**Kick-off memo: tube headphone amplifier**

Our shop customers listen at a desk, often for whole evenings. They ask for a stereo tube headphone amplifier that looks at home among furniture and shows its tubes. We plan 300 a year.

**Use**
- It works from a 2 V line source with phono plugs. It delivers at least 20 mW into 32 Ω and 50 mW into 300 Ω.
- Phono outputs feed active speakers and fall silent when headphones are plugged in.
- The headphone plug is 6.35 mm, with a handle up to 18 mm across.
- Switching on or off puts no more than 0.5 V on the headphones.
- Users change tubes without tools. A repairer can take out the electronics without unsoldering wires or opening the case's glued or welded joints.

**Limits**
- At most 230 mm wide, 370 mm deep over controls and sockets, and 180 mm high, so that it stands below a monitor.
- At most 6 kg.
- Heated rooms, 10 to 35 °C, dry in winter and damp in summer.

**Mains and safety**
- 220 V, 50 Hz, through an IEC 60320 C14 inlet.
- Every metal panel that a user can touch, and the power switch, has at most 0.1 Ω to the earth pin.
- A 12 mm test finger reaches nothing live, even with the tubes out.

**Handling loads**
- 100 N pushed on the headphone plug or the volume knob.
- 50 N pulled on the mains connector.
- 80 N pressed on a tube while seating it.

**Making and cost**
- We are a small audio workshop with a joiner's bench. There is no money for dies or moulds, and one person does all the soldering by hand.
- Parts and labour should stay under 250 euros, tubes included.

## Design

**What the brief comes down to**

The hard points are heat, safe high voltage in a case that customers handle, and controls that take 100 N. At 300 a year without dies or moulds, every piece of wood or metal that we make must come from sawing, routing, turning, or cutting and folding sheet.

**Decisions on sound and supply**

1. **One output triode per channel, without output transformers.** A small driver triode at about 1 mA gives only 0.001² / 2 × 32 Ω = 16 µW. Two output transformers as heavy as our 0.55 kg choke would take the 5.0 kg amplifier to 6.1 kg, over the limit, and strain the 250 euros. So a 12AX7 drives two 6C19 tubes as cathode followers, each with a 680 Ω cathode resistor.
   - At an estimated 50 mA, the swing into 32 Ω is 0.05 A × 30.6 Ω (680 and 32 in parallel) = 1.5 V peak, or 36 mW.
   - Into 300 Ω, an estimated gain of 2.5 turns 2 V into 5 V, or 83 mW.

2. **A relay against the thump.** The output capacitors must charge when the amplifier starts. A relay under the board grounds the headphones for about 30 s meanwhile, and again at switch-off. Its contacts are closed at rest, so they need no power for this. The program draws the relay, but not the small parts of its timer, the capacitors or the board's screw terminals.

3. **A tube rectifier.** Silicon diodes would save 13 W and leave the output tubes as the tallest, at 137.5 mm. The 5Z4P brings the supply up slowly as it warms. It stands 159 mm high, which the limit allows.

**Decisions on heat and room**

4. **Tubes and transformer stand on top.** The tubes shed 1.9 + 2 × 12 + 13 = 39 W of the 50 W, so they belong in open air, where they also pull out by hand. The transformer's core, cover and hanging winding measure 42 + 18.5 + 14 = 74.5 mm. Inside, they would need a frame at least 78.5 mm high and lift the rectifier to about 176 mm. On top, only the winding hangs through the plate, and the frame stays 62 mm high.

5. **Choke beside the winding.** The choke hangs under the plate. Behind the winding, even turned crosswise, it would need 44 mm where 14 mm is free, so the case would grow by 30 mm.

6. **Mains left, signal right.** Inlet and power button are on the left, line sockets and volume control on the right. Their wires run in clips along opposite walls, 152 mm apart, to keep hum out of the input. The line input reaches the potentiometer through screw terminals on the board, and the button's lamp takes its 6.3 V from the heaters' terminals. Soldered straight from part to part, these five wires would tie the parts together in a repair.

**Decisions on the case**

7. **A mahogany frame with steel plates.** An extruded or moulded case needs tooling that we can't buy. Our joiner can saw 20 mm walls with mitred corners. The grain runs along each wall, so humidity hardly changes the 200 × 300 mm outline. The plates have 0.3 mm of play all round.

8. **Dowels set off centre.** Two 6 mm dowels cross each mitre, 15 mm in from the outer faces. Their 13 mm holes leave 3.7 mm of wood outside. On the wall's middle, at 10 mm, the drill would break through.

9. **The board hangs from the top plate.** It could stand on the bottom cover, but the play of both plates adds up to 0.6 mm, and each socket has only 0.5 mm around it. Instead, nine M3 screws and studs with 8 mm spacers hang it from the plate, with one within 21 mm of each socket to take the push on a tube. The 12 mm sockets end 2 mm above the plate. The board leaves downward.

**Decisions on controls and earthing**

10. **Controls on steel, behind the wood.** No control can clamp 20 mm of timber. Even on a 5.5 mm lip, the jack's 5 mm nose would not come through. So the front wall has a pocket, and a folded 2 mm panel behind the lip carries the jack, potentiometer and switch.
    - Pushed with 100 N at the jack, between screws 151 mm apart, a flat web would see 3,702 N·mm / 9.6 mm³ = 386 MPa and bend for good. The 12 mm flange along its lower edge brings this to about 52 MPa. Past the flange's end, a push on the knob gives 78 N × 12.5 mm / 18 mm³ = 54 MPa.

11. **No wood in the switch's clamp.** Wood shrinks, and the nut that also clamps the switch's earth tag would slacken. A brass sleeve as long as the lip is thick carries the clamping force from bezel to panel.

12. **A turned knob that seats on the shaft.** The shaft's end stops the 33 mm beech knob 1.5 mm short of the panel. A brass insert holds the set screw, since a thread in wood would wear.

13. **An earth stud on every panel.** The four steel panels each have one, and a toothed tag earths the switch. The cover's wire is long enough to lay the cover beside the case.

**How the pieces are made**

- Walls: planed strip, sawn, routed, drilled in a jig, and lacquered after gluing. Routing asks for round pocket corners.
- Corner blocks: sawn from one flat strip.
- Plates and panels: DC01 steel, 2 mm, laser cut and powder coated; only the control panel is folded. Earth points stay bare.
- Knob, insert and sleeve: turned.
- Board: 120 × 170 × 1.6 mm FR4, etched and drilled outside, soldered by hand.
- Bought: tubes, sockets, relay, transformer, choke, controls, connectors, feet and fasteners. This keeps both tooling and cost down.

**Order of assembly**

1. Glue the walls into two halves with their dowels, close the frame and glue in the corner blocks.
2. Fit jack and potentiometer, with their leads on, to the control panel. Screw it in, then add sleeve, switch, tag and nut.
3. Fit the cable clips and the loaded rear panel.
4. Bolt transformer, choke and spacers to the top plate and screw it down.
5. Raise the finished board from below, fit its nine nuts, and wire the amplifier.
6. Bolt the feet to the cover and screw it on. Fit the knob and plug in the tubes.

**Check against the brief**

| Target | Verdict |
|---|---|
| 230 × 370 × 180 mm | Met: 200 × 332 × 159 mm |
| 6 kg | Met: 5.0 kg |
| 20 mW into 32 Ω, 50 mW into 300 Ω | To be tested; 36 and 83 mW calculated |
| Thump up to 0.5 V | To be tested with the relay |
| Speakers silent with a plug in | Met by the jack's break contacts |
| 6.35 mm plug, 18 mm handle | Met: the bore is 21 mm |
| 220 V, 50 Hz, C14 | Met by the transformer and inlet chosen |
| Tubes without tools; electronics out | Met for tubes, board, choke, jack, potentiometer and line sockets (tubes out, cover off, nine nuts, screw terminals); missed for transformer, inlet and switch, which share mains or earth wires soldered at both ends. Before release, each of these wires must get a plug-in connector, insulated and rated for 250 V where it carries mains; their room in the case has to be worked out, and they add parts and soldering to the cost. The model doesn't have these connectors yet |
| Earth up to 0.1 Ω | To be tested on each unit; every panel and the switch are wired |
| 12 mm finger | Met by size: 0.5 mm round the sockets, 9.3 mm at most in an empty one, 2 mm round the knob, 3 mm vents. The jack's 21 mm bore lets the finger in, but ends at the earthed panel and the jack's nose |
| 100 N on plug and knob | Panel holds: about 54 MPa, and DC01 yields at 140 MPa or more; wood screws and bought controls to be tested |
| 50 N on the mains connector | Rear panel holds: about 86 of 140 MPa at the inlet's cut-out; wood screws to be tested |
| 80 N on a tube | Plate holds: about 72 of 140 MPa, counting a 100 mm strip less its holes; board and solder joints to be tested |
| 10 to 35 °C, changing humidity | To be tested |
| 300 a year without dies or moulds | No piece needs a die or mould. Not shown that one person can solder 300 a year: the hours per amplifier have to be worked out before release |
| 250 euros | Not costed; stock parts and flat sheet serve it, but parts and labour must be added up before we release the design |

**Trade-offs we accept**

- Warm air leaves the case mainly through the narrow gaps round the sockets, so the temperature inside needs a test.
- The rectifier alone makes the amplifier taller than 137.5 mm.
- The control panel takes five bends. Its two screws sit only 4.5 mm from the side walls, which is tight for a driver, and small openings remain behind the knob.
- The corner blocks and our own knob and insert cost labour. The 10 W cathode resistors carry only 0.05² × 680 = 1.7 W.

design.py (build123d, millimetres) builds the pieces and their assembly, and ends with product, the parts list, where each made piece names the folder of its shop programs. Its other words: bodies: what moves as one, the first standing still; joins: how the copies of a body hold; joints: a tree, each at 0 in the pose drawn; holds_by: the pair that keeps a setting, or hand, or load; cables: drawn only; order: each copy with the way it comes from, and how far; show: about six seconds of the product at work; yearly: how many are made in a year; spec: the ratings, loads, sizes and flows of such a product. Part 1 of 2:

FILE: design.py
"""Tube headphone amplifier: 12AX7 driver, two 6C19 cathode followers and a 5Z4P rectifier in a mitred hardwood frame."""
import math

from build123d import *


# Frame
WIDTH, DEPTH, HEIGHT = 200, 300, 62
RIM, EDGE_R = 9, 6
WALL = 20
DOWEL_D, DOWEL_L, DOWEL_INSET, DOWEL_Z = 6, 25, 15, (18, 44)  # two across each mitre
BLOCK_LEG, BLOCK_W, BLOCK_T, BLOCK_LIFT = 26, 16, 8, 1  # glue blocks in the corners, clear of the cover
FOOT_D, FOOT_H, FOOT_WEB, FOOT_PITCH = 22, 8, 3.5, (132, 220)  # bolted to the cover, which lifts out by them
TOP = FOOT_H + HEIGHT

# Plates and their wood screws
PLATE_T, PLAY = 2, 0.3
PLATE_W, PLATE_L, PLATE_R = WIDTH - 2 * (RIM + PLAY), DEPTH - 2 * (RIM + PLAY), 1
SCREW_INSET, END_SCREWS, SIDE_SCREWS = 13, (-43.5, 43.5), (-72.5, 72.5)
SCREW_D, SCREW_L, SCREW_HOLE, PILOT_D, PILOT_L = 2.5, 14, 3.2, 1.8, 13
COVER_SCREWS = (-90, 0, 90)
VENT_L, VENT_W, VENT_PITCH, VENT_COUNT, VENT_ROWS = 36, 3, 8, 11, ((0, -85), (0, -35), (0, 25))  # none under the mains parts
M2_HOLE, M3_HOLE, STUD_D, TAG_T, TAG_L, WASHER_T = 2.2, 3.4, 3, 0.5, 10, 0.4
CLIP_Y, CLIP_Z, CLIP_D, CLIP_W, CLIP_T, CLIP_REACH = 55, 42, 6, 10, 1, 10  # cable clips on the side walls

# Front: button, jack and knob in one line
AXIS_Z = 28
BUTTON_X, JACK_X, KNOB_X = -52, -10.5, 43
BUTTON_BORE, JACK_BORE, KNOB_BORE, LIP = 18.6, 21, 37, 5.5
BUTTON_D, BEZEL_D, BEZEL_H, RING_D, PLUNGER_D, STROKE = 16, 18, 1.8, 12, 9.4, 2
BUTTON_L, BUTTON_TAG_PITCH, BUTTON_TAG_END, PLUNGER_L = 27, 7, 33, 4
BUTTON_HOLE, BUTTON_TAG_L = 16.2, 16  # bezel, sleeve, panel, earth tag and nut clamp each other, with no wood between
JACK_NOSE, JACK_NOSE_L, JACK_AF, SLEEVE_D, PLUG_D = 12, 5, 14, 8.7, 6.4  # takes a 6.35 mm plug, IEC 60603-11
JACK_W, JACK_H, JACK_L, POT_LUG_Y, LUG_L = 18.2, 16, 24, 10, 4  # jack and potentiometer are panel types with solder lugs
JACK_LUGS = [(x, JACK_H / 2, -back) for x in (-8, 8) for back in (4.4, 10.7, 17)]  # sleeve, ring, tip, then their break contacts
POT_LUGS = [(x, POT_LUG_Y, -back) for back in (3.8, 8.8) for x in (5, 0, -5)]  # low end, wiper, high end of each gang
KNOB_D, KNOB_L, KNOB_OUT, KNOB_EDGE = 33, 24, 20, 0.5
INSERT_D, INSERT_L, INSERT_SEAT, INSERT_EDGE, GLUE_GAP, GRUB_D, GRUB_HOLE, GRUB_Z = 14, 12, 16.5, 0.4, 0.1, 4, 4.5, 11  # insert and set screw; the shaft's end seats the knob
BUSH_D, BUSH_L, SHAFT_D, SHAFT_L, SHAFT_FLAT, TURN = 7, 7, 6, 20, 1.5, 300  # 16 mm potentiometer, M7 bush
POT_TAB_X, POT_TAB_HOLE = 7.8, 3  # its tab takes the torque at the end stops
POCKET_W, POCKET_H, POCKET_R = 137.5, 34, 5.5  # behind the front wall
HAT_W, HAT_BELOW, HAT_ABOVE, EAR_END, EAR_SCREW, BEND_R, FRONT_STUD_X = 135.5, 13, 14, 79, 75.5, 1.5, 14  # control panel
FLANGE_X, FLANGE_DEPTH = (-63, 63), 12  # stiffens it against plug and knob

# Rear
WINDOW_W, REAR_W, REAR_H, REAR_R, REAR_SCREWS = 104, 136, 48, 5.5, (124, 32)
INLET_X, INLET_CUT, INLET_PITCH, INLET_FLANGE, INLET_SINK = 27, (27, 31), 36, 3, 6.72  # IEC 60320 C14 with fuse drawer and countersunk flange
INLET_BLADES = [(-7, 3.5), (7, 3.5), (0, 7.5)]  # line at the left, neutral, earth, seen from outside
PHONO_X, PHONO_PITCH, PHONO_THREAD, PHONO_HOLE, BUSH_T, REAR_STUD_X = -30, (20, 16), 8, 10, 1, -2

# Tubes
DRIVER_AT, OUTPUTS_AT, RECTIFIER_AT = (0, -81), ((-38, -34.5), (38, -34.5)), (0, 14)
TUBE_D, DOME_R, TIP_H, GLASS, MICA_T = 21, 7, 7, 0.8, 0.5
DRIVER_H, DRIVER_MICAS, OUTPUT_H, OUTPUT_MICAS = 41, (10.5, 22.5), 58.5, (13, 42.5)
BASE_D, BASE_H, NECK_D, SHOULDER_D, SHOULDER_Z, RECTIFIER_H, RECTIFIER_MICAS = 32, 19, 30, 39, 63, 87, (47, 78)
WING_W, WING_BANDS = 11.2, ((57, 66), (71, 77.5))  # the rectifier's anodes leave two windows between their wings
STEM_LEADS = [(x, 0) for x in (-6, -2.5, 2.5, 6)]  # in the rectifier's pinch
NOVAL_D, OCTAL_D, SOCKET_H, SOCKET_GAP = 18, 26, 12, 0.5  # stock ceramic board sockets
NOVAL_PIN, NOVAL_CIRCLE, OCTAL_PIN, OCTAL_CIRCLE, SPIGOT_D = 1.02, 11.9, 2.36, 17.45, 7.8  # B9A and octal bases, IEC 60067
NOVAL_LEGS, OCTAL_LEGS, LEG_H, NOVAL_HOLE, OCTAL_HOLE, SPIGOT_HOLE = 18, 22, 1.5, 1.4, 2, 11  # their legs, and the board's holes

# Transformer, choke and cathode resistors
CORE_Y, CORE_W, CORE_L, CORE_H, CORE_PITCH = 92, 76, 63.5, 42, (63.5, 50.8)  # EI76
BELL_W, BELL_L, BELL_H, BELL_R, BELL_T = 59, 52, 17.5, 8, 1
COIL_W, COIL_L, COIL_H, COIL_GAP = 50, 48, 14, 2  # hangs through the plate
CHOKE_AT, CHOKE_PITCH, TOP_STUD_AT, COVER_STUD_AT = (-51, 88), 72, (33, CORE_Y), (-20, 120)  # the choke hangs under the plate on flush studs
RESISTORS_AT, RESISTOR_HOLES, RESISTOR_FLANGE, RESISTOR_L = ((-39, 3), (39, 3)), ((-7.15, 7.95), (7.15, -7.95)), 2, 35  # bolted under the board
RELAY_AT, RELAY_SIZE, RELAY_HOLE = (0, -34), (20.5, 10.1, 11.5), 1  # under the board; at rest its contacts ground the headphones
RELAY_LEGS = [(x, y) for x in (-8.89, -1.27, 3.81, 8.89) for y in (-3.81, 3.81)]

# Board
BOARD_SCREWS = [(x, y) for y in (-108.5, 23.5) for x in (-53, 53)]  # the rear pair stands behind the output tubes
BOARD_STUDS = [(-40, -14), (40, -14), (0, -61), (0, -7), (0, 35)]  # flush in the plate, within 21 of each socket
BOARD_MOUNTS = BOARD_SCREWS + BOARD_STUDS
BOARD_W, BOARD_L, BOARD_T, BOARD_Y, BOARD_R, BOARD_HOLE, SPACER_L = 120, 170, 1.6, -28.5, 2, 3.7, 8  # it comes out downward
BOARD_Z = TOP - PLATE_T - SPACER_L - BOARD_T
WAY_PITCH, WAY_DROP = 5, 4  # screw terminals under the board
TERMINALS = {"choke": (-29.5, 51.5, 2, 0), "rectifier heater": (-12.5, 51.5, 2, 0), "high voltage": (12, 51.5, 3, 0), "heaters": (30, 51.5, 3, 0),
             "jack": (-15, -108.5, 5, 180), "volume": (25, -108.5, 6, 180), "line out": (55, -92, 3, -90), "line in": (55, -72, 3, -90)}  # middle, ways and turn
COIL_TAGS = [(x, -20) for x in range(-21, 22, 6)] + [(-15, 20), (-3, 20)]  # 5 V, 150-0-150 V, 3.15-0-3.15 V, primary

UP = (Align.CENTER, Align.CENTER, Align.MIN)
DOWN = (Align.CENTER, Align.CENTER, Align.MAX)


def grid(dx, dy, x=0, y=0):
    return [(x + i * dx / 2, y + j * dy / 2) for j in (-1, 1) for i in (-1, 1)]


def ring(d, count, first, step):
    return [(d / 2 * math.cos(math.radians(first + k * step)), d / 2 * math.sin(math.radians(first + k * step))) for k in range(count)]


def noval(d):
    """Pins 1 to 9, with the gap to the front."""
    return ring(d, 9, -54, 36)


def octal(d):
    """Pins 1 to 8, with the key to the left."""
    return ring(d, 8, 202.5, 45)


def side_screws(ys):
    return [(s * (WIDTH / 2 - SCREW_INSET), y) for s in (-1, 1) for y in ys]


NOVALS_AT = [DRIVER_AT, *OUTPUTS_AT]
FEET_AT = grid(*FOOT_PITCH)
PLATE_SCREWS = side_screws(SIDE_SCREWS) + [(x, s * (DEPTH / 2 - SCREW_INSET)) for s in (-1, 1) for x in END_SCREWS]
CORE_SCREWS = grid(*CORE_PITCH, y=CORE_Y)
CHOKE_STUDS = [(CHOKE_AT[0], CHOKE_AT[1] + s * CHOKE_PITCH / 2) for s in (-1, 1)]
RESISTOR_SCREWS = [(x + u, y - v) for x, y in RESISTORS_AT for u, v in RESISTOR_HOLES]
RESISTOR_PADS = [[(x + s * math.copysign(RESISTOR_L / 2 - 1, x), y) for s in (1, -1)] for x, y in RESISTORS_AT]  # cathode outside, ground inside
INLET_SCREWS = [(INLET_X + s * INLET_PITCH / 2, 0) for s in (-1, 1)]
PHONOS_AT = grid(*PHONO_PITCH, x=PHONO_X)
BUTTON_TAGS = grid(BUTTON_TAG_PITCH, BUTTON_TAG_PITCH)  # lamp below, contacts above

# Holes as (diameter, places)
PLATE_HOLES = [(SCREW_HOLE, PLATE_SCREWS), (M3_HOLE, BOARD_SCREWS + CORE_SCREWS), (STUD_D, [TOP_STUD_AT, *CHOKE_STUDS, *BOARD_STUDS]),
               (NOVAL_D + 2 * SOCKET_GAP, NOVALS_AT), (OCTAL_D + 2 * SOCKET_GAP, [RECTIFIER_AT])]
COVER_HOLES = [(SCREW_HOLE, side_screws(COVER_SCREWS)), (M3_HOLE, FEET_AT), (STUD_D, [COVER_STUD_AT])]
CONTROL_HOLES = [(BUTTON_HOLE, [(BUTTON_X, 0)]), (JACK_NOSE + 0.6, [(JACK_X, 0)]), (BUSH_D + 0.6, [(KNOB_X, 0)]), (STUD_D, [(FRONT_STUD_X, 0)]),
                 (POT_TAB_HOLE, [(KNOB_X + POT_TAB_X, 0)])]
REAR_HOLES = [(SCREW_HOLE, grid(*REAR_SCREWS)), (M3_HOLE, INLET_SCREWS), (STUD_D, [(REAR_STUD_X, 0)]), (PHONO_HOLE, PHONOS_AT)]
NOVAL_PADS = [[(x + u, y + v) for u, v in noval(NOVAL_LEGS)] for x, y in NOVALS_AT]
OCTAL_PADS = [(RECTIFIER_AT[0] + u, RECTIFIER_AT[1] + v) for u, v in octal(OCTAL_LEGS)[1:]]  # leg 1 is clipped, so the socket fits one way
RELAY_PADS = [(RELAY_AT[0] + u, RELAY_AT[1] + v) for u, v in RELAY_LEGS]
BOARD_HOLES = [(BOARD_HOLE, BOARD_MOUNTS), (M2_HOLE, RESISTOR_SCREWS), (SPIGOT_HOLE, [RECTIFIER_AT]), (NOVAL_HOLE, sum(NOVAL_PADS, [])), (OCTAL_HOLE, OCTAL_PADS),
               (RELAY_HOLE, RELAY_PADS)]


def circles(holes):
    with BuildSketch(mode=Mode.PRIVATE) as pattern:
        for d, places in holes:
            with Locations(*places):
                Circle(d / 2)
    return pattern.sketch


# ---- Wood. A wall runs along x, with its outer face at y = 0 and its lower edge at z = 0.

def wall_holes(length, top, under=(), inside=(), outside=()):
    """Dowel and pilot holes as (mouth, direction, diameter, depth)."""
    return ([((s * (length / 2 - DOWEL_INSET), DOWEL_INSET, z), (-s, -1, 0), DOWEL_D, DOWEL_L / 2 + 0.5) for s in (-1, 1) for z in DOWEL_Z]
            + [((x, SCREW_INSET, HEIGHT - PLATE_T), (0, 0, -1), PILOT_D, PILOT_L) for x in top]
            + [((x, SCREW_INSET, PLATE_T), (0, 0, 1), PILOT_D, PILOT_L) for x in under]
            + [((x, WALL, z), (0, -1, 0), PILOT_D, PILOT_L) for x, z in inside]
            + [((x, PLATE_T, AXIS_Z + z), (0, 1, 0), PILOT_D, PILOT_L) for x, z in outside])


FRONT_DRILLING = wall_holes(WIDTH, END_SCREWS, inside=[(s * EAR_SCREW, AXIS_Z) for s in (-1, 1)])
REAR_DRILLING = wall_holes(WIDTH, END_SCREWS, outside=grid(*REAR_SCREWS))
SIDE_DRILLING = wall_holes(DEPTH, SIDE_SCREWS, under=COVER_SCREWS, inside=[(s * CLIP_Y, CLIP_Z) for s in (-1, 1)])
WALL_FACE = Plane.XZ.shift_origin((0, 0, AXIS_Z))


def mitred_wall(length, drilling):
    with BuildPart() as wall:
        with BuildSketch(Plane.YZ) as section:
            Polygon((0, 0), (RIM, 0), (RIM, PLATE_T), (WALL, PLATE_T), (WALL, HEIGHT - PLATE_T), (RIM, HEIGHT - PLATE_T), (RIM, HEIGHT), (0, HEIGHT), align=None)
            fillet(section.vertices().group_by(Axis.X)[0].sort_by(Axis.Y)[-1], EDGE_R)
        extrude(amount=length / 2, both=True)
        for s in (-1, 1):
            split(bisect_by=Plane((s * length / 2, 0, 0), z_dir=(-s, -1, 0)))
        for mouth, way, d, depth in drilling:
            with Locations(Plane(mouth, z_dir=way)):
                Cylinder(d / 2, depth, align=UP, mode=Mode.SUBTRACT)
    return wall.part


def make_side_wall():
    return mitred_wall(DEPTH, SIDE_DRILLING)


def make_front_wall():
    with BuildPart() as wall:
        add(mitred_wall(WIDTH, FRONT_DRILLING))
        with BuildSketch(WALL_FACE.offset(-LIP)):
            RectangleRounded(POCKET_W, POCKET_H, POCKET_R)
        extrude(amount=LIP - WALL, mode=Mode.SUBTRACT)
        with BuildSketch(WALL_FACE):
            for x, d in ((BUTTON_X, BUTTON_BORE), (JACK_X, JACK_BORE), (KNOB_X, KNOB_BORE)):
                with Locations((x, 0)):
                    Circle(d / 2)
        extrude(amount=-LIP, mode=Mode.SUBTRACT)
    return wall.part


def make_rear_wall():
    with BuildPart() as wall:
        add(mitred_wall(WIDTH, REAR_DRILLING))
        with BuildSketch(WALL_FACE):
            RectangleRounded(REAR_W + 2 * PLAY, REAR_H + 2 * PLAY, REAR_R)
        extrude(amount=-PLATE_T, mode=Mode.SUBTRACT)
        with BuildSketch(WALL_FACE):
            RectangleRounded(WINDOW_W, POCKET_H, POCKET_R)
        extrude(amount=-WALL, mode=Mode.SUBTRACT)
    return wall.part


def make_corner_block():
    """The origin is the frame's inner corner; the grain runs along x."""
    far = BLOCK_LEG / math.sqrt(2)
    near = far - BLOCK_W
    with BuildPart() as block:
        with BuildSketch():
            Polygon((-near, near), (near, near), (far, far), (-far, far), align=None)
        extrude(amount=BLOCK_T)
    return block.part


def make_knob():
    with BuildPart() as knob:
        Cylinder(KNOB_D / 2, KNOB_L, align=UP)
        chamfer(knob.edges().filter_by(GeomType.CIRCLE), KNOB_EDGE)
        Cylinder(INSERT_D / 2, INSERT_SEAT, align=UP, mode=Mode.SUBTRACT)
        with Locations(Plane.XZ.shift_origin((0, 0, GRUB_Z))):
            Cylinder(GRUB_HOLE / 2, KNOB_D, align=UP, mode=Mode.SUBTRACT)
    return knob.part


# ---- Metal and board

def make_knob_insert():
    """Drawn where it sits in the knob."""
    with BuildPart() as insert:
        with Locations((0, 0, INSERT_SEAT)):
            Cylinder((INSERT_D - GLUE_GAP) / 2, INSERT_L, align=DOWN)
        Hole(SHAFT_D / 2)
        chamfer(insert.edges().filter_by(GeomType.CIRCLE), INSERT_EDGE)
        with Locations(Plane.XZ.shift_origin((0, 0, GRUB_Z))):
            Cylinder(GRUB_D / 2, INSERT_D, align=UP, mode=Mode.SUBTRACT)
    return insert.part


def make_switch_sleeve():
    """Lines the wall's bore from the bezel to the control panel."""
    with BuildPart() as sleeve:
        Cylinder(BEZEL_D / 2, LIP, align=DOWN)
        Hole(BUTTON_HOLE / 2)
    return sleeve.part


def make_top_plate():
    with BuildPart() as plate:
        with BuildSketch():
            RectangleRounded(PLATE_W, PLATE_L, PLATE_R)
            add(circles(PLATE_HOLES), mode=Mode.SUBTRACT)
            with Locations((0, CORE_Y)):
                RectangleRounded(COIL_W + 2 * COIL_GAP, COIL_L + 2 * COIL_GAP, 3 * COIL_GAP, mode=Mode.SUBTRACT)
        extrude(amount=PLATE_T)
    return plate.part


def make_bottom_cover():
    with BuildPart() as cover:
        with BuildSketch():
            RectangleRounded(PLATE_W, PLATE_L, PLATE_R)
            add(circles(COVER_HOLES), mode=Mode.SUBTRACT)
            with Locations(*VENT_ROWS), GridLocations(VENT_PITCH, 0, VENT_COUNT, 1):
                SlotOverall(VENT_L, VENT_W, rotation=90, mode=Mode.SUBTRACT)
        extrude(amount=PLATE_T)
    return cover.part


def make_control_panel():
    """A hat section: its web lies on the pocket's floor (z = 0), its ears on the wall's inner face."""
    leg, web, ear = (HAT_W - PLATE_T) / 2, -PLATE_T / 2, LIP - WALL - PLATE_T / 2
    bend = BEND_R + PLATE_T / 2
    with BuildPart() as panel:
        with BuildSketch(Plane.XZ.offset(HAT_BELOW)):
            with BuildLine():
                FilletPolyline((-EAR_END, ear), (-leg, ear), (-leg, web), (leg, web), (leg, ear), (EAR_END, ear), radius=bend)
            trace(line_width=PLATE_T)
        extrude(amount=HAT_BELOW + HAT_ABOVE, dir=(0, 1, 0))
        with BuildSketch(Plane.YZ.offset(FLANGE_X[0])):
            with BuildLine():
                FilletPolyline((0, web), (-HAT_BELOW - bend, web), (-HAT_BELOW - bend, -FLANGE_DEPTH), radius=bend)
            trace(line_width=PLATE_T)
        extrude(amount=FLANGE_X[1] - FLANGE_X[0], dir=(1, 0, 0))
        for d, places in [*CONTROL_HOLES, (SCREW_HOLE, [(-EAR_SCREW, 0), (EAR_SCREW, 0)])]:
            with Locations(*places):
                Hole(d / 2)
    return panel.part


def make_rear_panel():
    with BuildPart() as panel:
        with BuildSketch():
            RectangleRounded(REAR_W, REAR_H, REAR_R)
            add(circles(REAR_HOLES), mode=Mode.SUBTRACT)
            with Locations((INLET_X, 0)):
                RectangleRounded(INLET_CUT[0] + PLAY, INLET_CUT[1] + PLAY, 2, mode=Mode.SUBTRACT)
        extrude(amount=-PLATE_T)
    return panel.part


def make_board():
    with BuildPart() as board:
        with BuildSketch():
            with Locations((0, BOARD_Y)):
                RectangleRounded(BOARD_W, BOARD_L, BOARD_R)
            add(circles(BOARD_HOLES), mode=Mode.SUBTRACT)
        extrude(amount=BOARD_T)
    return board.part


# ---- Bought tubes and sockets. A tube stands on z = 0, its pins below.

def capsule(height, inset):
    with BuildPart() as body:
        with Locations((0, 0, inset)):
            Cylinder(TUBE_D / 2 - inset, height - 2 * inset, align=UP)
        fillet(body.edges().sort_by(Axis.Z)[-1], DOME_R - inset)
        fillet(body.edges().sort_by(Axis.Z)[0], 3 - inset)
    return body.part


def make_noval_bulb(height):
    with BuildPart() as bulb:
        add(capsule(height, 0))
        with BuildSketch(Plane.XZ):  # exhaust tip
            with BuildLine():
                RadiusArc((3.5, height), (1.6, height + 3), 4)
                Line((1.6, height + 3), (1.1, height + TIP_H - 1))
                RadiusArc((1.1, height + TIP_H - 1), (0, height + TIP_H), -1.1)
                Polyline((0, height + TIP_H), (0, height - GLASS), (3.5, height - GLASS), (3.5, height))
            make_face()
        revolve()
        add(capsule(height, GLASS), mode=Mode.SUBTRACT)
        with Locations(*noval(NOVAL_CIRCLE)):
            Cylinder(NOVAL_PIN / 2, 4 * GLASS, mode=Mode.SUBTRACT)
    return bulb.part


def make_getter(height, micas):
    """The mirror inside the dome, and the getter's stalk."""
    with BuildPart() as getter:
        add(capsule(height, GLASS))
        add(capsule(height, GLASS + 0.3), mode=Mode.SUBTRACT)
        split(bisect_by=Plane.XY.offset(height - DOME_R))
        with Locations((0, 2, micas[1] + MICA_T)):
            Box(4, 1.5, height - GLASS - 0.1 - micas[1] - MICA_T, align=UP)
    return getter.part


def make_mount(pins, pin_d, pin_z, mica_d, micas, posts):
    """Stem leads, two mica spacers and the posts between them."""
    with BuildPart() as mount:
        for z in micas:
            with Locations((0, 0, z)):
                Cylinder(mica_d / 2, MICA_T, align=UP)
        with Locations(*[(x, y, pin_z) for x, y in pins]):
            Cylinder(pin_d / 2, micas[0] - pin_z, align=UP)
        with Locations(*[(x, y, micas[0]) for x, y in posts]):
            Cylinder(0.6, micas[1] - micas[0] + 4, align=UP)
    return mount.part


def make_anode(width, depth, fin, micas, posts=((0, 0),)):
    with BuildPart() as anode:
        with BuildSketch(Plane.XY.offset(micas[0] + MICA_T)):
            RectangleRounded(width, depth, 1)
            Rectangle(*fin)
            add(circles([(1.2, posts)]), mode=Mode.SUBTRACT)
        extrude(amount=micas[1] - micas[0] - MICA_T)
    return anode.part


def make_rectifier_anode():
    with BuildPart() as anode:
        add(make_anode(8, 9, (1, 17), RECTIFIER_MICAS))
        for low, high in WING_BANDS:
            with Locations((0, 0, low)), GridLocations(0, 6, 1, 2):
                Box(WING_W, 1, high - low, align=UP)
    return anode.part

def make_rectifier_bulb():
    with BuildPart() as bulb:
        for inset, mode in ((0, Mode.ADD), (GLASS, Mode.SUBTRACT)):
            neck, foot, top = NECK_D / 2 - inset, BASE_H + inset, RECTIFIER_H - inset
            with BuildSketch(Plane.XZ):
                with BuildLine():
                    FilletPolyline((neck, foot), (SHOULDER_D / 2 - inset, SHOULDER_Z), (neck, SHOULDER_Z + 9), (neck, top), (0, top), radius=11)
                    Polyline((0, top), (0, foot), (neck, foot))
                make_face()
            revolve(mode=mode)
        with BuildSketch(Plane.XY.offset(BASE_H)):  # flare and pinch of the stem
            Circle(9)
        with BuildSketch(Plane.XY.offset(BASE_H + 16)):
            Ellipse(9, 2.5)
        loft()
        with Locations(*[(x, y, BASE_H + 16) for x, y in STEM_LEADS]):
            Cylinder(NOVAL_PIN / 2, 4, align=DOWN, mode=Mode.SUBTRACT)
        Cylinder(0.8, BASE_H + 16, align=UP, mode=Mode.SUBTRACT)  # exhaust stem, closed inside the base
    return bulb.part

def make_rectifier_base():
    with BuildPart() as base:
        Cylinder(BASE_D / 2, BASE_H, align=UP)
        fillet(base.edges().filter_by(GeomType.CIRCLE), 0.8)
        with Locations(*octal(OCTAL_CIRCLE)[1::2]):
            Cylinder(OCTAL_PIN / 2, 11, align=DOWN)
        Cylinder(SPIGOT_D / 2, 14, align=DOWN)
        with Locations((-SPIGOT_D / 2, 0)):
            Box(2.2, 2, 13, align=DOWN)
    return base.part


def make_socket(d, legs, hole, pins, pin_d, centre_d, key=False):
    """Stands on the board's upper face, on the shoulders of its legs."""
    with BuildPart() as socket:
        with BuildSketch(Plane.XY.offset(LEG_H)):
            Circle(d / 2)
            add(circles([(pin_d, pins), (centre_d, [(0, 0)])]), mode=Mode.SUBTRACT)
            if key:
                with Locations((-SPIGOT_D / 2, 0)):
                    Rectangle(2.6, 2.4, mode=Mode.SUBTRACT)
        extrude(amount=SOCKET_H - LEG_H)
        with Locations(*legs):
            Cylinder(hole / 2 + 0.3, LEG_H + 2, align=UP)
            Cylinder(hole / 2 - 0.1, BOARD_T + 1.5, align=DOWN)
    return socket.part


# ---- Bought iron

def make_core():
    with BuildPart() as core:
        with BuildSketch():
            RectangleRounded(CORE_W, CORE_L, 1)
            add(circles([(4, grid(*CORE_PITCH))]), mode=Mode.SUBTRACT)
        extrude(amount=CORE_H)
    return core.part


def make_bell():
    with BuildPart() as bell:
        with BuildSketch():
            RectangleRounded(CORE_W, CORE_L, 2)
            add(circles([(M3_HOLE, grid(*CORE_PITCH))]), mode=Mode.SUBTRACT)
        extrude(amount=BELL_T)
        with BuildSketch(Plane.XY.offset(BELL_T)):
            RectangleRounded(BELL_W, BELL_L, BELL_R)
        extrude(amount=BELL_H, taper=2)
        fillet(bell.edges().group_by(Axis.Z)[-1], 3.5)
        with BuildSketch():
            RectangleRounded(BELL_W - 4 * BELL_T, BELL_L - 4 * BELL_T, BELL_R)
        extrude(amount=BELL_H - BELL_T, mode=Mode.SUBTRACT)
    return bell.part


def make_coil():
    with BuildPart() as coil:
        with BuildSketch():
            RectangleRounded(COIL_W, COIL_L, 4)
        extrude(amount=-COIL_H)
        with Locations(*[(x, y, -COIL_H) for x, y in COIL_TAGS]):
            Box(2.5, 0.8, 5, align=DOWN)
    return coil.part


def make_choke():
    with BuildPart() as choke:
        with BuildSketch():
            RectangleRounded(27, CHOKE_PITCH + 10, 3)
            add(circles([(4, [(0, -CHOKE_PITCH / 2), (0, CHOKE_PITCH / 2)])]), mode=Mode.SUBTRACT)
        extrude(amount=1)
        Box(27, 59, 49, align=UP)
        with BuildSketch(Plane.XY.offset(11)):
            RectangleRounded(44, 37, 6)
        extrude(amount=27)
        with Locations((20, -6, 38), (20, 6, 38)):
            Box(0.8, 2.5, 5, align=UP)
    return choke.part


def make_cathode_resistor():
    with BuildPart() as resistor:
        with BuildSketch():
            Rectangle(19, 21)
            add(circles([(2.4, RESISTOR_HOLES)]), mode=Mode.SUBTRACT)
        extrude(amount=RESISTOR_FLANGE)
        Box(19, 11, 10, align=UP)
        chamfer(resistor.edges().filter_by(Axis.X).group_by(Axis.Z)[-1], 2.5)
        with Locations((0, 0, 5.5)):
            Cylinder(1, RESISTOR_L, rotation=(0, 90, 0))
    return resistor.part


def make_relay():
    """Stands on z = 0, its legs below."""
    with BuildPart() as relay:
        Box(*RELAY_SIZE, align=UP)
        with Locations(*RELAY_LEGS):
            Cylinder(RELAY_HOLE / 2 - 0.1, BOARD_T + 1.5, align=DOWN)
    return relay.part


# ---- Bought controls and connectors: z points out of the case

def make_lamp_ring():
    with BuildPart() as lamp:
        with Locations((0, 0, BEZEL_H)):
            Cylinder(RING_D / 2, PLUNGER_L + STROKE + 2, align=DOWN)
            Cylinder(PLUNGER_D / 2 + 0.05, PLUNGER_L + STROKE, align=DOWN, mode=Mode.SUBTRACT)
        with Locations(*[(x, y, -BUTTON_TAG_END) for x, y in BUTTON_TAGS[:2]]):
            Box(2, 0.5, BUTTON_TAG_END - PLUNGER_L - STROKE + 1, align=UP)
    return lamp.part


def make_button():
    with BuildPart() as button:
        Cylinder(BEZEL_D / 2, BEZEL_H, align=UP)
        chamfer(button.edges().sort_by(Axis.Z)[-1], 1.2)
        Cylinder(BUTTON_D / 2, BUTTON_L, align=DOWN)
        with Locations(*[(x, y, -BUTTON_L) for x, y in BUTTON_TAGS[2:]]):
            Box(2.8, 0.5, BUTTON_TAG_END - BUTTON_L, align=DOWN)
        add(make_lamp_ring(), mode=Mode.SUBTRACT)
        with Locations((0, 0, BEZEL_H)):
            Cylinder(RING_D / 2, PLUNGER_L + STROKE, align=DOWN, mode=Mode.SUBTRACT)
    return button.part


def make_plunger():
    with BuildPart() as plunger:
        Cylinder(PLUNGER_D / 2, PLUNGER_L, align=DOWN)
    return plunger.part


def make_jack_sleeve():
    with BuildPart() as sleeve:
        Cylinder(SLEEVE_D / 2, JACK_NOSE_L + 0.3, align=UP)
        fillet(sleeve.edges().sort_by(Axis.Z)[-1], 0.3)
        Cylinder(JACK_NOSE / 2, 0.8, align=DOWN)
        Hole(PLUG_D / 2)
    return sleeve.part


def make_jack():
    with BuildPart() as jack:
        Box(JACK_W, JACK_H, JACK_L, align=DOWN)
        Cylinder(JACK_NOSE / 2, JACK_NOSE_L, align=UP)
        Hole(PLUG_D / 2)
        add(make_jack_sleeve(), mode=Mode.SUBTRACT)
        with Locations(*JACK_LUGS):
            Box(0.5, LUG_L, 2.8, align=(Align.CENTER, Align.MIN, Align.CENTER))
    return jack.part


def make_pot():
    with BuildPart() as pot:
        Cylinder(8.5, 12, align=DOWN)
        with Locations((0, POT_LUG_Y / 2, -2)):
            Box(16, POT_LUG_Y, 9, align=DOWN)
        with Locations((POT_TAB_X, 0)):
            Box(1.2, 2.4, 2.3, align=UP)
        Cylinder(BUSH_D / 2, BUSH_L, align=UP)
        Cylinder(SHAFT_D / 2, BUSH_L, align=UP, mode=Mode.SUBTRACT)
        with Locations(*POT_LUGS):
            Box(2.5, LUG_L, 0.5, align=(Align.CENTER, Align.MIN, Align.CENTER))
    return pot.part


def make_pot_shaft():
    with BuildPart() as shaft:
        Cylinder(SHAFT_D / 2 - 0.02, SHAFT_L, align=UP)
        with Locations((0, -SHAFT_FLAT - SHAFT_D / 2, SHAFT_L)):
            Box(SHAFT_D, SHAFT_D, 12, align=DOWN, mode=Mode.SUBTRACT)
    return shaft.part


def make_inlet():
    with BuildPart() as inlet:
        with BuildSketch():
            RectangleRounded(INLET_PITCH + 8, 34, 5)
        extrude(amount=INLET_FLANGE)
        with Locations((0, 0, INLET_FLANGE)), GridLocations(INLET_PITCH, 0, 2, 1):
            CounterSinkHole(M3_HOLE / 2, INLET_SINK / 2, counter_sink_angle=90)
        with BuildSketch():
            RectangleRounded(*INLET_CUT, 2)
        extrude(amount=-17)
        with BuildSketch(Plane.XY.offset(INLET_FLANGE)) as mouth:
            with Locations((0, 5.5)):
                Rectangle(24.4, 16.4)
            chamfer(mouth.vertices().group_by(Axis.Y)[-1], 4.5)
        extrude(amount=-17, mode=Mode.SUBTRACT)
        with Locations(*[(x, y, -22) for x, y in INLET_BLADES]):  # blades, running on as solder tags
            Box(2, 4, 21, align=UP)
        with BuildSketch(Plane.XY.offset(INLET_FLANGE)), Locations((0, -9.5)):  # seam round the flush fuse drawer
            Rectangle(25, 10)
            Rectangle(24, 9, mode=Mode.SUBTRACT)
        extrude(amount=-1, mode=Mode.SUBTRACT)
    return inlet.part


def make_phono():
    """RCA socket: barrel 8.3, for a 3.2 pin."""
    with BuildPart() as phono:
        Cylinder(8.3 / 2, 11, align=UP)
        Cylinder(6, 2, align=UP)
        Cylinder(PHONO_THREAD / 2, 9, align=DOWN)
        Cylinder(1, 15, align=DOWN)
        Cylinder(3.2 / 2, 11, align=UP, mode=Mode.SUBTRACT)
    return phono.part


def make_phono_bush():
    with BuildPart() as bush:
        Cylinder(6.5, BUSH_T, align=UP)
        Cylinder(PHONO_HOLE / 2 - 0.2, 0.6, align=DOWN)
        Hole(PHONO_THREAD / 2 + 0.05)
    return bush.part


# ---- Bought fasteners

def make_screw(d, length, head_d, head_h, crown, key_af=0, pointed=False):
    """The head bears on z = 0; it has a hexagon socket, or else a cross recess."""
    with BuildPart() as screw:
        Cylinder(d / 2, length, align=DOWN)
        chamfer(screw.edges().sort_by(Axis.Z)[0], d * (0.4 if pointed else 0.12))
        Cylinder(head_d / 2, head_h, align=UP)
        fillet(screw.edges().sort_by(Axis.Z)[-1], crown)
        with BuildSketch(Plane.XY.offset(head_h)):
            if key_af:
                RegularPolygon(key_af / 2, 6, major_radius=False)
            else:
                Rectangle(d, d / 4)
                Rectangle(d / 4, d)
        extrude(amount=-0.6 * head_h, mode=Mode.SUBTRACT)
    return screw.part


def make_sunk_screw(d, length, head_d, key_af):
    with BuildPart() as screw:
        Cylinder(d / 2, length, align=DOWN)
        chamfer(screw.edges().sort_by(Axis.Z)[0], 0.1 * d)
        Cone(d / 2, head_d / 2, (head_d - d) / 2, align=DOWN)
        with BuildSketch():
            RegularPolygon(key_af / 2, 6, major_radius=False)
        extrude(amount=-0.4 * d, mode=Mode.SUBTRACT)
    return screw.part


def make_nut(d, af, height):
    with BuildPart() as nut:
        Cylinder(af * 0.58, height, align=UP)
        chamfer(nut.edges().filter_by(GeomType.CIRCLE), af * 0.05, af * 0.05)
        with BuildSketch():
            RegularPolygon(af / 2, 6, major_radius=False, rotation=30)
            Circle(d / 2, mode=Mode.SUBTRACT)
        extrude(amount=height, mode=Mode.INTERSECT)
    return nut.part


def make_washer():
    with BuildPart() as washer:
        Cylinder(3, WASHER_T, align=UP)  # pressed flat and without its teeth
        Hole(1.6)
    return washer.part


def make_cable_clip():
    """Lies on z = 0 with its screw at the origin; the loop runs along y."""
    with BuildPart() as clip:
        with BuildSketch(Plane.XZ):
            with Locations((CLIP_REACH, 0)):
                Rectangle(CLIP_REACH + CLIP_W / 2, 2 * CLIP_T, align=(Align.MAX, Align.MIN))
            with Locations((CLIP_REACH, CLIP_D / 2 + CLIP_T)):
                Circle(CLIP_D / 2 + CLIP_T)
                Circle(CLIP_D / 2, mode=Mode.SUBTRACT)
        extrude(amount=CLIP_W / 2, both=True)
        Hole(SCREW_HOLE / 2)
    return clip.part


def make_tag(d, length=TAG_L):
    with BuildPart() as tag:
        with BuildSketch():
            Circle(d / 2 + 2)
            Rectangle(length, 3.5, align=(Align.MIN, Align.CENTER))
            Circle(d / 2 + 0.1, mode=Mode.SUBTRACT)
        extrude(amount=TAG_T)
    return tag.part


def make_pin(d, length):
    with BuildPart() as pin:
        Cylinder(d / 2, length, align=UP)
        chamfer(pin.edges().sort_by(Axis.Z)[-1], 0.12 * d)
    return pin.part


def make_grub_screw():
    with BuildPart() as screw:
        Cylinder(GRUB_D / 2, 10, align=DOWN)
        chamfer(screw.edges().sort_by(Axis.Z)[0], 0.12 * GRUB_D)
        with BuildSketch():
            RegularPolygon(1, 6, major_radius=False)
        extrude(amount=-3.9, mode=Mode.SUBTRACT)
    return screw.part


def make_foot():
    with BuildPart() as foot:
        Cone(FOOT_D / 2 - 1.5, FOOT_D / 2, FOOT_H, align=UP)
        fillet(foot.edges().sort_by(Axis.Z)[0], 1.5)
        Hole(2)
        Cylinder(4.5, FOOT_H - FOOT_WEB, align=UP, mode=Mode.SUBTRACT)
    return foot.part


# ---- Places
FLIP = Rot(180, 0, 0)
FRONT = Pos(0, -DEPTH / 2, FOOT_H + AXIS_Z) * Rot(90, 0, 0)
REAR = Rot(0, 0, 180) * FRONT
WEB = FRONT * Pos(0, 0, -LIP)
BUTTON, JACK, POT = FRONT * Pos(BUTTON_X, 0), WEB * Pos(JACK_X, 0, -PLATE_T), WEB * Pos(KNOB_X, 0, -PLATE_T)
KNOB = FRONT * Pos(KNOB_X, 0, KNOB_OUT - KNOB_L)
INLET = REAR * Pos(INLET_X, 0)
CORE = Pos(0, CORE_Y, TOP)
FLOOR = FOOT_H + PLATE_T
CHOKE = Pos(*CHOKE_AT, TOP - PLATE_T) * FLIP
BUTTON_TAG = BUTTON * Pos(0, 0, -LIP - PLATE_T) * FLIP
SOCKET_TOP = BOARD_Z + BOARD_T + SOCKET_H
DRIVER, RECTIFIER = Pos(*DRIVER_AT, SOCKET_TOP), Pos(*RECTIFIER_AT, SOCKET_TOP)
OUTPUTS = [Pos(*at, SOCKET_TOP) for at in OUTPUTS_AT]
PHONOS = [REAR * Pos(*at) for at in PHONOS_AT]
PHONO_TAGS = [at * Pos(0, 0, -PLATE_T - BUSH_T) * FLIP for at in PHONOS]
CLIPS = [Pos(s * (WIDTH / 2 - WALL), y, FOOT_H + CLIP_Z) * Rot(0, -90 * s, 180) for s in (-1, 1) for y in (CLIP_Y, -CLIP_Y)]
CORNERS = [(-1, -1, -45), (1, -1, 45), (-1, 1, -135), (1, 1, 135)]
EARTHS = [Pos(*TOP_STUD_AT, TOP) * FLIP, Pos(*COVER_STUD_AT, FOOT_H), WEB * Pos(FRONT_STUD_X, 0) * FLIP, REAR * Pos(REAR_STUD_X, 0) * FLIP * Rot(0, 0, 90)]

if __name__ == "__main__":
    side_wall, block, foot = make_side_wall(), make_corner_block(), make_foot()
    dowel, stud, board_stud = make_pin(DOWEL_D - GLUE_GAP, DOWEL_L), make_pin(STUD_D, 8), make_pin(STUD_D, 16)
    wood_screw, button_screw = make_screw(SCREW_D, SCREW_L, 4.5, 2.5, 0.4, 2, True), make_screw(3, 16, 5.7, 1.65, 1.5, 2)
    core_screw, inlet_screw = make_screw(3, 50, 5.6, 2.4, 1.3), make_sunk_screw(3, 10, INLET_SINK, 2)
    foot_screw, resistor_screw, resistor_nut = make_screw(3, 10, 5.6, 2.4, 1.3), make_screw(2, 6, 3.8, 2, 0.2, 1.5), make_nut(2, 4, 1.6)
    nut, washer, spacer, earth_tag, clip = make_nut(3, 5.5, 2.4), make_washer(), make_nut(3, 5.5, SPACER_L), make_tag(3), make_cable_clip()
    phono, phono_bush, phono_tag, phono_nut = make_phono(), make_phono_bush(), make_tag(PHONO_THREAD), make_nut(PHONO_THREAD, 11, 2)
    noval_socket = make_socket(NOVAL_D, noval(NOVAL_LEGS), NOVAL_HOLE, noval(NOVAL_CIRCLE), NOVAL_PIN, 5)
    octal_socket = make_socket(OCTAL_D, octal(OCTAL_LEGS)[1:], OCTAL_HOLE, octal(OCTAL_CIRCLE), OCTAL_PIN, SPIGOT_D + 0.3, key=True)
    driver_posts, output_posts, rectifier_posts = [(-4, 0), (4, 0)], [(-6, 0), (0, 0), (6, 0)], [(-6, 0), (6, 0)]
    driver_mount, output_mount = (make_mount(noval(NOVAL_CIRCLE), NOVAL_PIN, -7, TUBE_D - 2 * GLASS - 0.4, micas, posts) for micas, posts in ((DRIVER_MICAS, driver_posts), (OUTPUT_MICAS, output_posts)))
    rectifier_mount = make_mount(STEM_LEADS, NOVAL_PIN, BASE_H + 12, 24, RECTIFIER_MICAS, rectifier_posts)
    driver_anode, rectifier_anode = make_anode(5.5, 9, (1, 13), DRIVER_MICAS), make_rectifier_anode()
    output_anode = make_anode(5.5, 11, (16, 3), OUTPUT_MICAS, output_posts)
    output_bulb, output_getter, resistor = make_noval_bulb(OUTPUT_H), make_getter(OUTPUT_H, OUTPUT_MICAS), make_cathode_resistor()
    dowels = [Location(Plane((i * (WIDTH / 2 - DOWEL_INSET), j * (DEPTH / 2 - DOWEL_INSET), FOOT_H + z), z_dir=(i, -j, 0))) * Pos(0, 0, -DOWEL_L / 2) for i, j, _ in CORNERS for z in DOWEL_Z]
    bell_top = TOP + CORE_H + BELL_T

    assembly = Compound(children=[
        Pos(0, -DEPTH / 2, FOOT_H) * make_front_wall(),  # Front wall-1
        Pos(0, DEPTH / 2, FOOT_H) * Rot(0, 0, 180) * make_rear_wall(),  # Rear wall-1
        *[Pos(s * WIDTH / 2, 0, FOOT_H) * Rot(0, 0, s * 90) * side_wall for s in (-1, 1)],  # Side wall
        *[at * dowel for at in dowels],  # Dowel
        *[Pos(i * (WIDTH / 2 - WALL), j * (DEPTH / 2 - WALL), FLOOR + BLOCK_LIFT) * Rot(0, 0, turn) * block for i, j, turn in CORNERS],  # Corner block
        Pos(0, 0, TOP - PLATE_T) * make_top_plate(),  # Top plate-1
        *[Pos(*at, TOP) * wood_screw for at in PLATE_SCREWS],  # Wood screw
        Pos(0, 0, FOOT_H) * make_bottom_cover(),  # Bottom cover-1
        *[Pos(*at, FOOT_H) * FLIP * wood_screw for at in side_screws(COVER_SCREWS)],  # Wood screw
        *[Pos(*at) * foot for at in FEET_AT],  # Foot
        *[Pos(*at, FOOT_H - FOOT_WEB) * FLIP * foot_screw for at in FEET_AT],  # Foot screw
        WEB * make_control_panel(),  # Control panel-1
        *[FRONT * Pos(s * EAR_SCREW, 0, -WALL - PLATE_T) * FLIP * wood_screw for s in (-1, 1)],  # Wood screw
        REAR * make_rear_panel(),  # Rear panel-1
        *[REAR * Pos(*at) * wood_screw for at in grid(*REAR_SCREWS)],  # Wood screw
        *[at * clip for at in CLIPS],  # Cable clip
        *[at * Pos(0, 0, 2 * CLIP_T) * wood_screw for at in CLIPS],  # Wood screw
        *[at * stud for at in EARTHS],  # Earth stud
        *[at * Pos(0, 0, PLATE_T) * earth_tag for at in EARTHS],  # Earth tag
        *[at * Pos(0, 0, PLATE_T + TAG_T) * nut for at in EARTHS],  # Nut
        BUTTON * make_button(),  # Power switch-1
        BUTTON * Pos(0, 0, BEZEL_H) * make_plunger(),  # Power button-1
        BUTTON * make_lamp_ring(),  # Button LED ring-1
        BUTTON * make_switch_sleeve(),  # Switch sleeve-1
        BUTTON_TAG * make_tag(BUTTON_D, BUTTON_TAG_L),  # Switch tag-1
        BUTTON_TAG * Pos(0, 0, TAG_T) * Rot(0, 0, 30) * make_nut(BUTTON_D, 19, 3),  # Switch nut-1
        Pos(0, 0, BOARD_Z) * make_board(),  # Board-1
        *[Pos(*at, BOARD_Z + BOARD_T) * spacer for at in BOARD_MOUNTS],  # Spacer
        *[Pos(*at, TOP) * button_screw for at in BOARD_SCREWS],  # Board screw
        *[Pos(*at, TOP) * FLIP * board_stud for at in BOARD_STUDS],  # Board stud
        *[Pos(*at, BOARD_Z + BOARD_T) * noval_socket for at in NOVALS_AT],  # Noval socket
        Pos(*RECTIFIER_AT, BOARD_Z + BOARD_T) * octal_socket,  # Octal socket-1
        JACK * make_jack(),  # Headphone jack-1
        JACK * make_jack_sleeve(),  # Jack sleeve-1
        JACK * Pos(0, 0, PLATE_T) * make_nut(JACK_NOSE, JACK_AF, 2.5),  # Jack nut-1
        POT * make_pot(),  # Potentiometer-1
        POT * make_pot_shaft(),  # Potentiometer shaft-1
        POT * Pos(0, 0, PLATE_T) * make_nut(BUSH_D, 10, 2),  # Potentiometer nut-1
        KNOB * make_knob(),  # Knob-1

        KNOB * make_knob_insert(),  # Knob insert-1
        KNOB * Pos(0, -SHAFT_FLAT - 10, GRUB_Z) * Rot(90, 0, 0) * make_grub_screw(),  # Set screw-1
        CORE * make_core(),  # Transformer-1
        CORE * make_coil(),  # Transformer winding-1
        CORE * Pos(0, 0, CORE_H) * make_bell(),  # Transformer cover-1
        *[Pos(*at, bell_top + WASHER_T) * core_screw for at in CORE_SCREWS],  # Transformer screw
        *[Pos(*at, z) * washer for z in (bell_top, TOP - PLATE_T - WASHER_T) for at in CORE_SCREWS],  # Lock washer
        *[Pos(*at, TOP - PLATE_T - WASHER_T) * FLIP * nut for at in CORE_SCREWS],  # Nut
        CHOKE * make_choke(),  # Choke-1
        *[Pos(*at, TOP) * FLIP * stud for at in CHOKE_STUDS],  # Stud
        *[Pos(*at, TOP - PLATE_T - 1) * FLIP * washer for at in CHOKE_STUDS],  # Lock washer
        *[Pos(*at, TOP - PLATE_T - 1 - WASHER_T) * FLIP * nut for at in CHOKE_STUDS],  # Nut
        *[Pos(*at, BOARD_Z) * FLIP * resistor for at in RESISTORS_AT],  # Cathode resistor
        Pos(*RELAY_AT, BOARD_Z) * FLIP * make_relay(),  # Relay-1

        *[Pos(*at, BOARD_Z - RESISTOR_FLANGE) * FLIP * resistor_screw for at in RESISTOR_SCREWS],  # Resistor screw
        *[Pos(*at, BOARD_Z + BOARD_T) * resistor_nut for at in RESISTOR_SCREWS],  # Resistor nut
        INLET * make_inlet(),  # Mains inlet-1
        *[REAR * Pos(*at, INLET_FLANGE) * inlet_screw for at in INLET_SCREWS],  # Inlet screw
        *[REAR * Pos(*at, -PLATE_T) * FLIP * washer for at in INLET_SCREWS],  # Lock washer
        *[REAR * Pos(*at, -PLATE_T - WASHER_T) * FLIP * nut for at in INLET_SCREWS],  # Nut
        *[Pos(*at, FLOOR) * washer for at in FEET_AT],  # Lock washer
        *[Pos(*at, FLOOR + WASHER_T) * nut for at in FEET_AT],  # Nut
        *[Pos(*at, BOARD_Z) * FLIP * nut for at in BOARD_MOUNTS],  # Nut
        *[at * Pos(0, 0, BUSH_T) * phono for at in PHONOS],  # Phono socket
        *[at * side * phono_bush for side in (Pos(), Pos(0, 0, -PLATE_T) * FLIP) for at in PHONOS],  # Phono bush
        *[at * phono_tag for at in PHONO_TAGS],  # Phono tag
        *[at * Pos(0, 0, TAG_T) * phono_nut for at in PHONO_TAGS],  # Phono nut
        DRIVER * make_noval_bulb(DRIVER_H),  # Driver tube-1
        DRIVER * make_getter(DRIVER_H, DRIVER_MICAS),  # Driver getter-1
        DRIVER * driver_mount,  # Driver mount-1
        *[DRIVER * Pos(*at) * driver_anode for at in driver_posts],  # Driver anode
        *[at * output_bulb for at in OUTPUTS],  # Output tube
        *[at * output_getter for at in OUTPUTS],  # Output getter
        *[at * output_mount for at in OUTPUTS],  # Output mount
        *[at * output_anode for at in OUTPUTS],  # Output anode
        RECTIFIER * make_rectifier_bulb(),  # Rectifier tube-1
        RECTIFIER * make_rectifier_base(),  # Rectifier base-1
        RECTIFIER * rectifier_mount,  # Rectifier mount-1
        *[RECTIFIER * Pos(*at) * rectifier_anode for at in rectifier_posts],  # Rectifier anode
    ])


# ---- Wiring
def point(place, x=0, y=0, z=0):
    return tuple((place * Pos(x, y, z)).position)


def wire(colour, *points, d=1.6):
    ways = [(Vector(b) - Vector(a)).normalized() for a, b in zip([points[0], *points], [*points[1:], points[-1]])]
    return {"d": d, "finish": f"{colour} plastic", "through": [["case", list(p), list(way)] for p, way in zip(points, ways)]}


def drop(at, by=8):
    """A wire's first two points, hanging from a pad or tag."""
    return [at, (at[0], at[1], at[2] - by)]


def into(name, k):
    """A wire's last two points, into the k-th way of a screw terminal."""
    x, y, ways, turn = TERMINALS[name]
    return [point(Pos(x, y, BOARD_Z - WAY_DROP) * Rot(0, 0, turn), (k - (ways - 1) / 2) * WAY_PITCH, out) for out in (8, 0)]


def lug(place, x, y, z):
    """A wire's first two points, from a lug of the jack or the potentiometer inward."""
    return [point(place, x, y + LUG_L, z), point(place, x + z / 4, y + LUG_L + 1, z - 3)]


coil = [point(CORE, *at, -COIL_H - 5) for at in COIL_TAGS]
live, neutral, earth = (point(INLET, x, y, -22) for x, y in INLET_BLADES)
jack, pot = [lug(JACK, *at) for at in JACK_LUGS], [lug(POT, *at) for at in POT_LUGS]
switch_earth = point(BUTTON_TAG, BUTTON_TAG_L - 1, 0, TAG_T)
lamp_a, lamp_b, switch_in, switch_out = (point(BUTTON, *at, -BUTTON_TAG_END) for at in BUTTON_TAGS)
top_earth, cover_earth, front_earth, rear_earth = (point(at, TAG_L - 1, 0, PLATE_T + TAG_T) for at in EARTHS)
out_left, in_left, out_right, in_right = (point(PHONOS[k], z=BUSH_T - 15) for k in (1, 0, 3, 2))
out_ground, in_ground, out_ground_2, in_ground_2 = (point(PHONO_TAGS[k], TAG_L - 1, 0, TAG_T) for k in (1, 0, 3, 2))


def clipped(side, k, count, d):
    """The k-th of several wires through a side wall's two clips, rear to front: mains at the left (0), signal at the right (1)."""
    u, v = ring(d, count, 0, 360 / count)[k]
    x, _, z = point(CLIPS[2 * side], CLIP_REACH + u, 0, CLIP_D / 2 + CLIP_T + v)
    return [(x, y + s * CLIP_W / 2, z) for y in (CLIP_Y, -CLIP_Y) for s in (1, 0, -1)]


def mains_run(k):
    """Behind the choke and along the left wall, clear of the board's way out."""
    return [(-42, 123, 44 + 3 * k), (-73, 121, 50 + 3 * k), *clipped(0, k, 5, 3.6), (-76, -100, 44 + 3 * k), (-69, -116, 30 + 3 * k)]


def signal_run(k, tag):
    return [tag, (tag[0], 131, 37 + k), (60, 120, 37 + k), (74, 95, 37 + k), *clipped(1, k, 6, 3.4)]


# All wire is rated 300 V and 105 C; pairs and threes are twisted, the line input is twin screened cable, and joints at mains voltage are sleeved; drawn plain
wires = [
    # live through fuse and switch to the primary; neutral
    wire("brown", live, (-22, 122, 36), *mains_run(3), switch_in, d=2.2),
    wire("brown", *drop(coil[8], 4), (-24, 119, 50), *mains_run(4), (-56, -115.5, 44), switch_out, d=2.2),
    wire("blue", neutral, (-30, 119, 38), (-12, 116, 36), *drop(coil[9], 8)[::-1], d=2.2),
    # earth to all four plates and the switch, with slack to lay the cover beside the case; the circuit's ground meets it at one point
    wire("green", earth, (-18, 124, 48), (30, 125, 52), (50, 108, 58), top_earth, d=2.2),
    wire("green", earth, (-24, 124, 32), (-4, 128, 27), rear_earth, d=2.2),
    wire("green", earth, (-26, 120, 30), (20, 70, 22), (55, 70, 18), (50, 100, 16), (5, 119, 15), cover_earth, d=2.2),
    wire("green", rear_earth, (-6, 126, 23), (-30, 125, 26), *mains_run(0), (-58, -120, 24), (0, -120, 23), (20, -128, 28), front_earth, d=2.2),
    wire("green", front_earth, (18, -127, 31), (2, -126, 25), (-26, -126, 25), (-35, -134, 33), switch_earth, d=2.2),
    wire("black", front_earth, (28, -127, 42), *into("volume", 0)),
    # secondaries, the button's lamp and the choke
    *[wire(colour, *drop(tag, 5), (tag[0], 66, 45), *into(name, k)) for tag, (colour, name, k) in
      zip(coil, [*(("yellow", "rectifier heater", k) for k in (0, 1)), *((c, "high voltage", k) for k, c in enumerate(("red", "black", "red"))),
                 *((c, "heaters", k) for k, c in enumerate(("grey", "black", "grey")))])],
    *[wire("grey", *into("heaters", way)[::-1], (25 + 5 * way, 66, 41), (6, 120, 41 + k), *mains_run(k), (to[0] - 5, -115.5, to[2] - 2 * k), to, d=1.2) for k, way, to in ((1, 0, lamp_a), (2, 2, lamp_b))],
    *[wire("red", point(CHOKE, 20, y, 43), (-26 + 3 * k, CHOKE_AT[1] - y - 4, 24), (-26 + 2 * k, 66, 36), *into("choke", k)) for k, y in enumerate((6, -6))],
    # links from the cathode resistors to their pads
    *[wire("black", (*at, BOARD_Z - 5.5), (*at, BOARD_Z), d=1) for at in sum(RESISTOR_PADS, [])],
    # line in to the board, and the potentiometer's ends and wipers to the board, so that each comes out by its screw terminals
    *[wire(colour, *signal_run(k, tag), (71, -64 - 4 * k, 47), *into("line in", k)) for k, (colour, tag) in enumerate((("white", in_left), ("black", in_ground), ("red", in_right)))],
    wire("black", pot[0][0], pot[3][0], d=1),
    *[wire(colour, *start, (start[1][0] - 2, -126, 46 + k), *into("volume", k)) for k, (colour, start) in
      enumerate((("red", pot[4]), ("black", pot[3]), ("white", pot[1]), ("grey", pot[2]), ("orange", pot[5])), 1)],
    # the jack, whose break contacts pass the signal back to the line output until a plug goes in
    *[wire(colour, *jack[n], *into("jack", k)) for k, (colour, n) in enumerate((("orange", 4), ("grey", 5), ("black", 0), ("red", 1), ("white", 2)))],
    *[wire(colour, *signal_run(3 + k, tag), (73, -76 - 4 * k, 44), *into("line out", k)) for k, (colour, tag) in enumerate((("white", out_left), ("black", out_ground), ("red", out_right)))],
    *[wire("black", a, (a[0], a[1] - 5, FOOT_H + AXIS_Z), b, d=1.2) for a, b in ((in_ground, in_ground_2), (out_ground, out_ground_2))],
]


# ---- Product
def copies(name, *numbers):
    return [f"{name}-{n}" for n in numbers]


def put(names, way, travel=40):
    return {"put": names, "from": way, "travel": travel}


def made(folder, material, finish):
    return {"folder": folder, "material": material, "finish": finish}


def bought(name, material, finish, grams, **more):
    return {"bought": name, "material": material, "finish": finish, "grams": grams, **more}


def thread(d, pitch, z0, z1, male=True):
    return [{"male": male, "d": d, "pitch": pitch, "from": [0, 0, z0], "to": [0, 0, z1]}]


ABOVE, BELOW, AHEAD, BEHIND, LEFT, RIGHT = [0, 0, 1], [0, 0, -1], [0, -1, 0], [0, 1, 0], [-1, 0, 0], [1, 0, 0]
FOUR = (1, 2, 3, 4)
BLACK = "#1d1a1a paint"
SWITCH = "latching push switch 16 mm, 250 V 3 A, with blue LED ring 6 V AC/DC 0.1 W"
POTENTIOMETER = "dual potentiometer 16 mm with solder lugs, 100k log, 300 degrees"
PHONE_JACK = "stereo panel jack 6.35 mm with break contacts and solder lugs, M12 nose"
TRANSFORMER = "mains transformer EI76 80 VA, 220 V to 150-0-150 V, 3.15-0-3.15 V and 5 V, with end cover and thermal fuse"
T_DRIVER, T_OUTPUT, T_RECTIFIER = "vacuum tube 12AX7, 6.3 V 1.9 W", "vacuum tube 6C19, 6.3 V 12 W", "vacuum tube 5Z4P, 5 V 13 W"
WALLS = [("Front wall-1", "Side wall-1"), ("Front wall-1", "Side wall-2"), ("Rear wall-1", "Side wall-1"), ("Rear wall-1", "Side wall-2")]
STUD_SHEETS = ["Top plate-1", "Bottom cover-1", "Control panel-1", "Rear panel-1"]
TOP_STUDS = [*copies("Stud", 1, 2), *copies("Board stud", *FOUR, 5)]


def earthing(n, way):
    return [put([f"Earth stud-{n}"], [-v for v in way], 15), put([f"Earth tag-{n}"], way, 15), put([f"Nut-{n}"], way, 15)]


product = {
    "name": "Tube headphone amplifier",
    "yearly": 300,
    "pieces": {
        "Front wall": made("front_wall", "mahogany", "mahogany"),
        "Rear wall": made("rear_wall", "mahogany", "mahogany"),
        "Side wall": made("side_wall", "mahogany", "mahogany"),
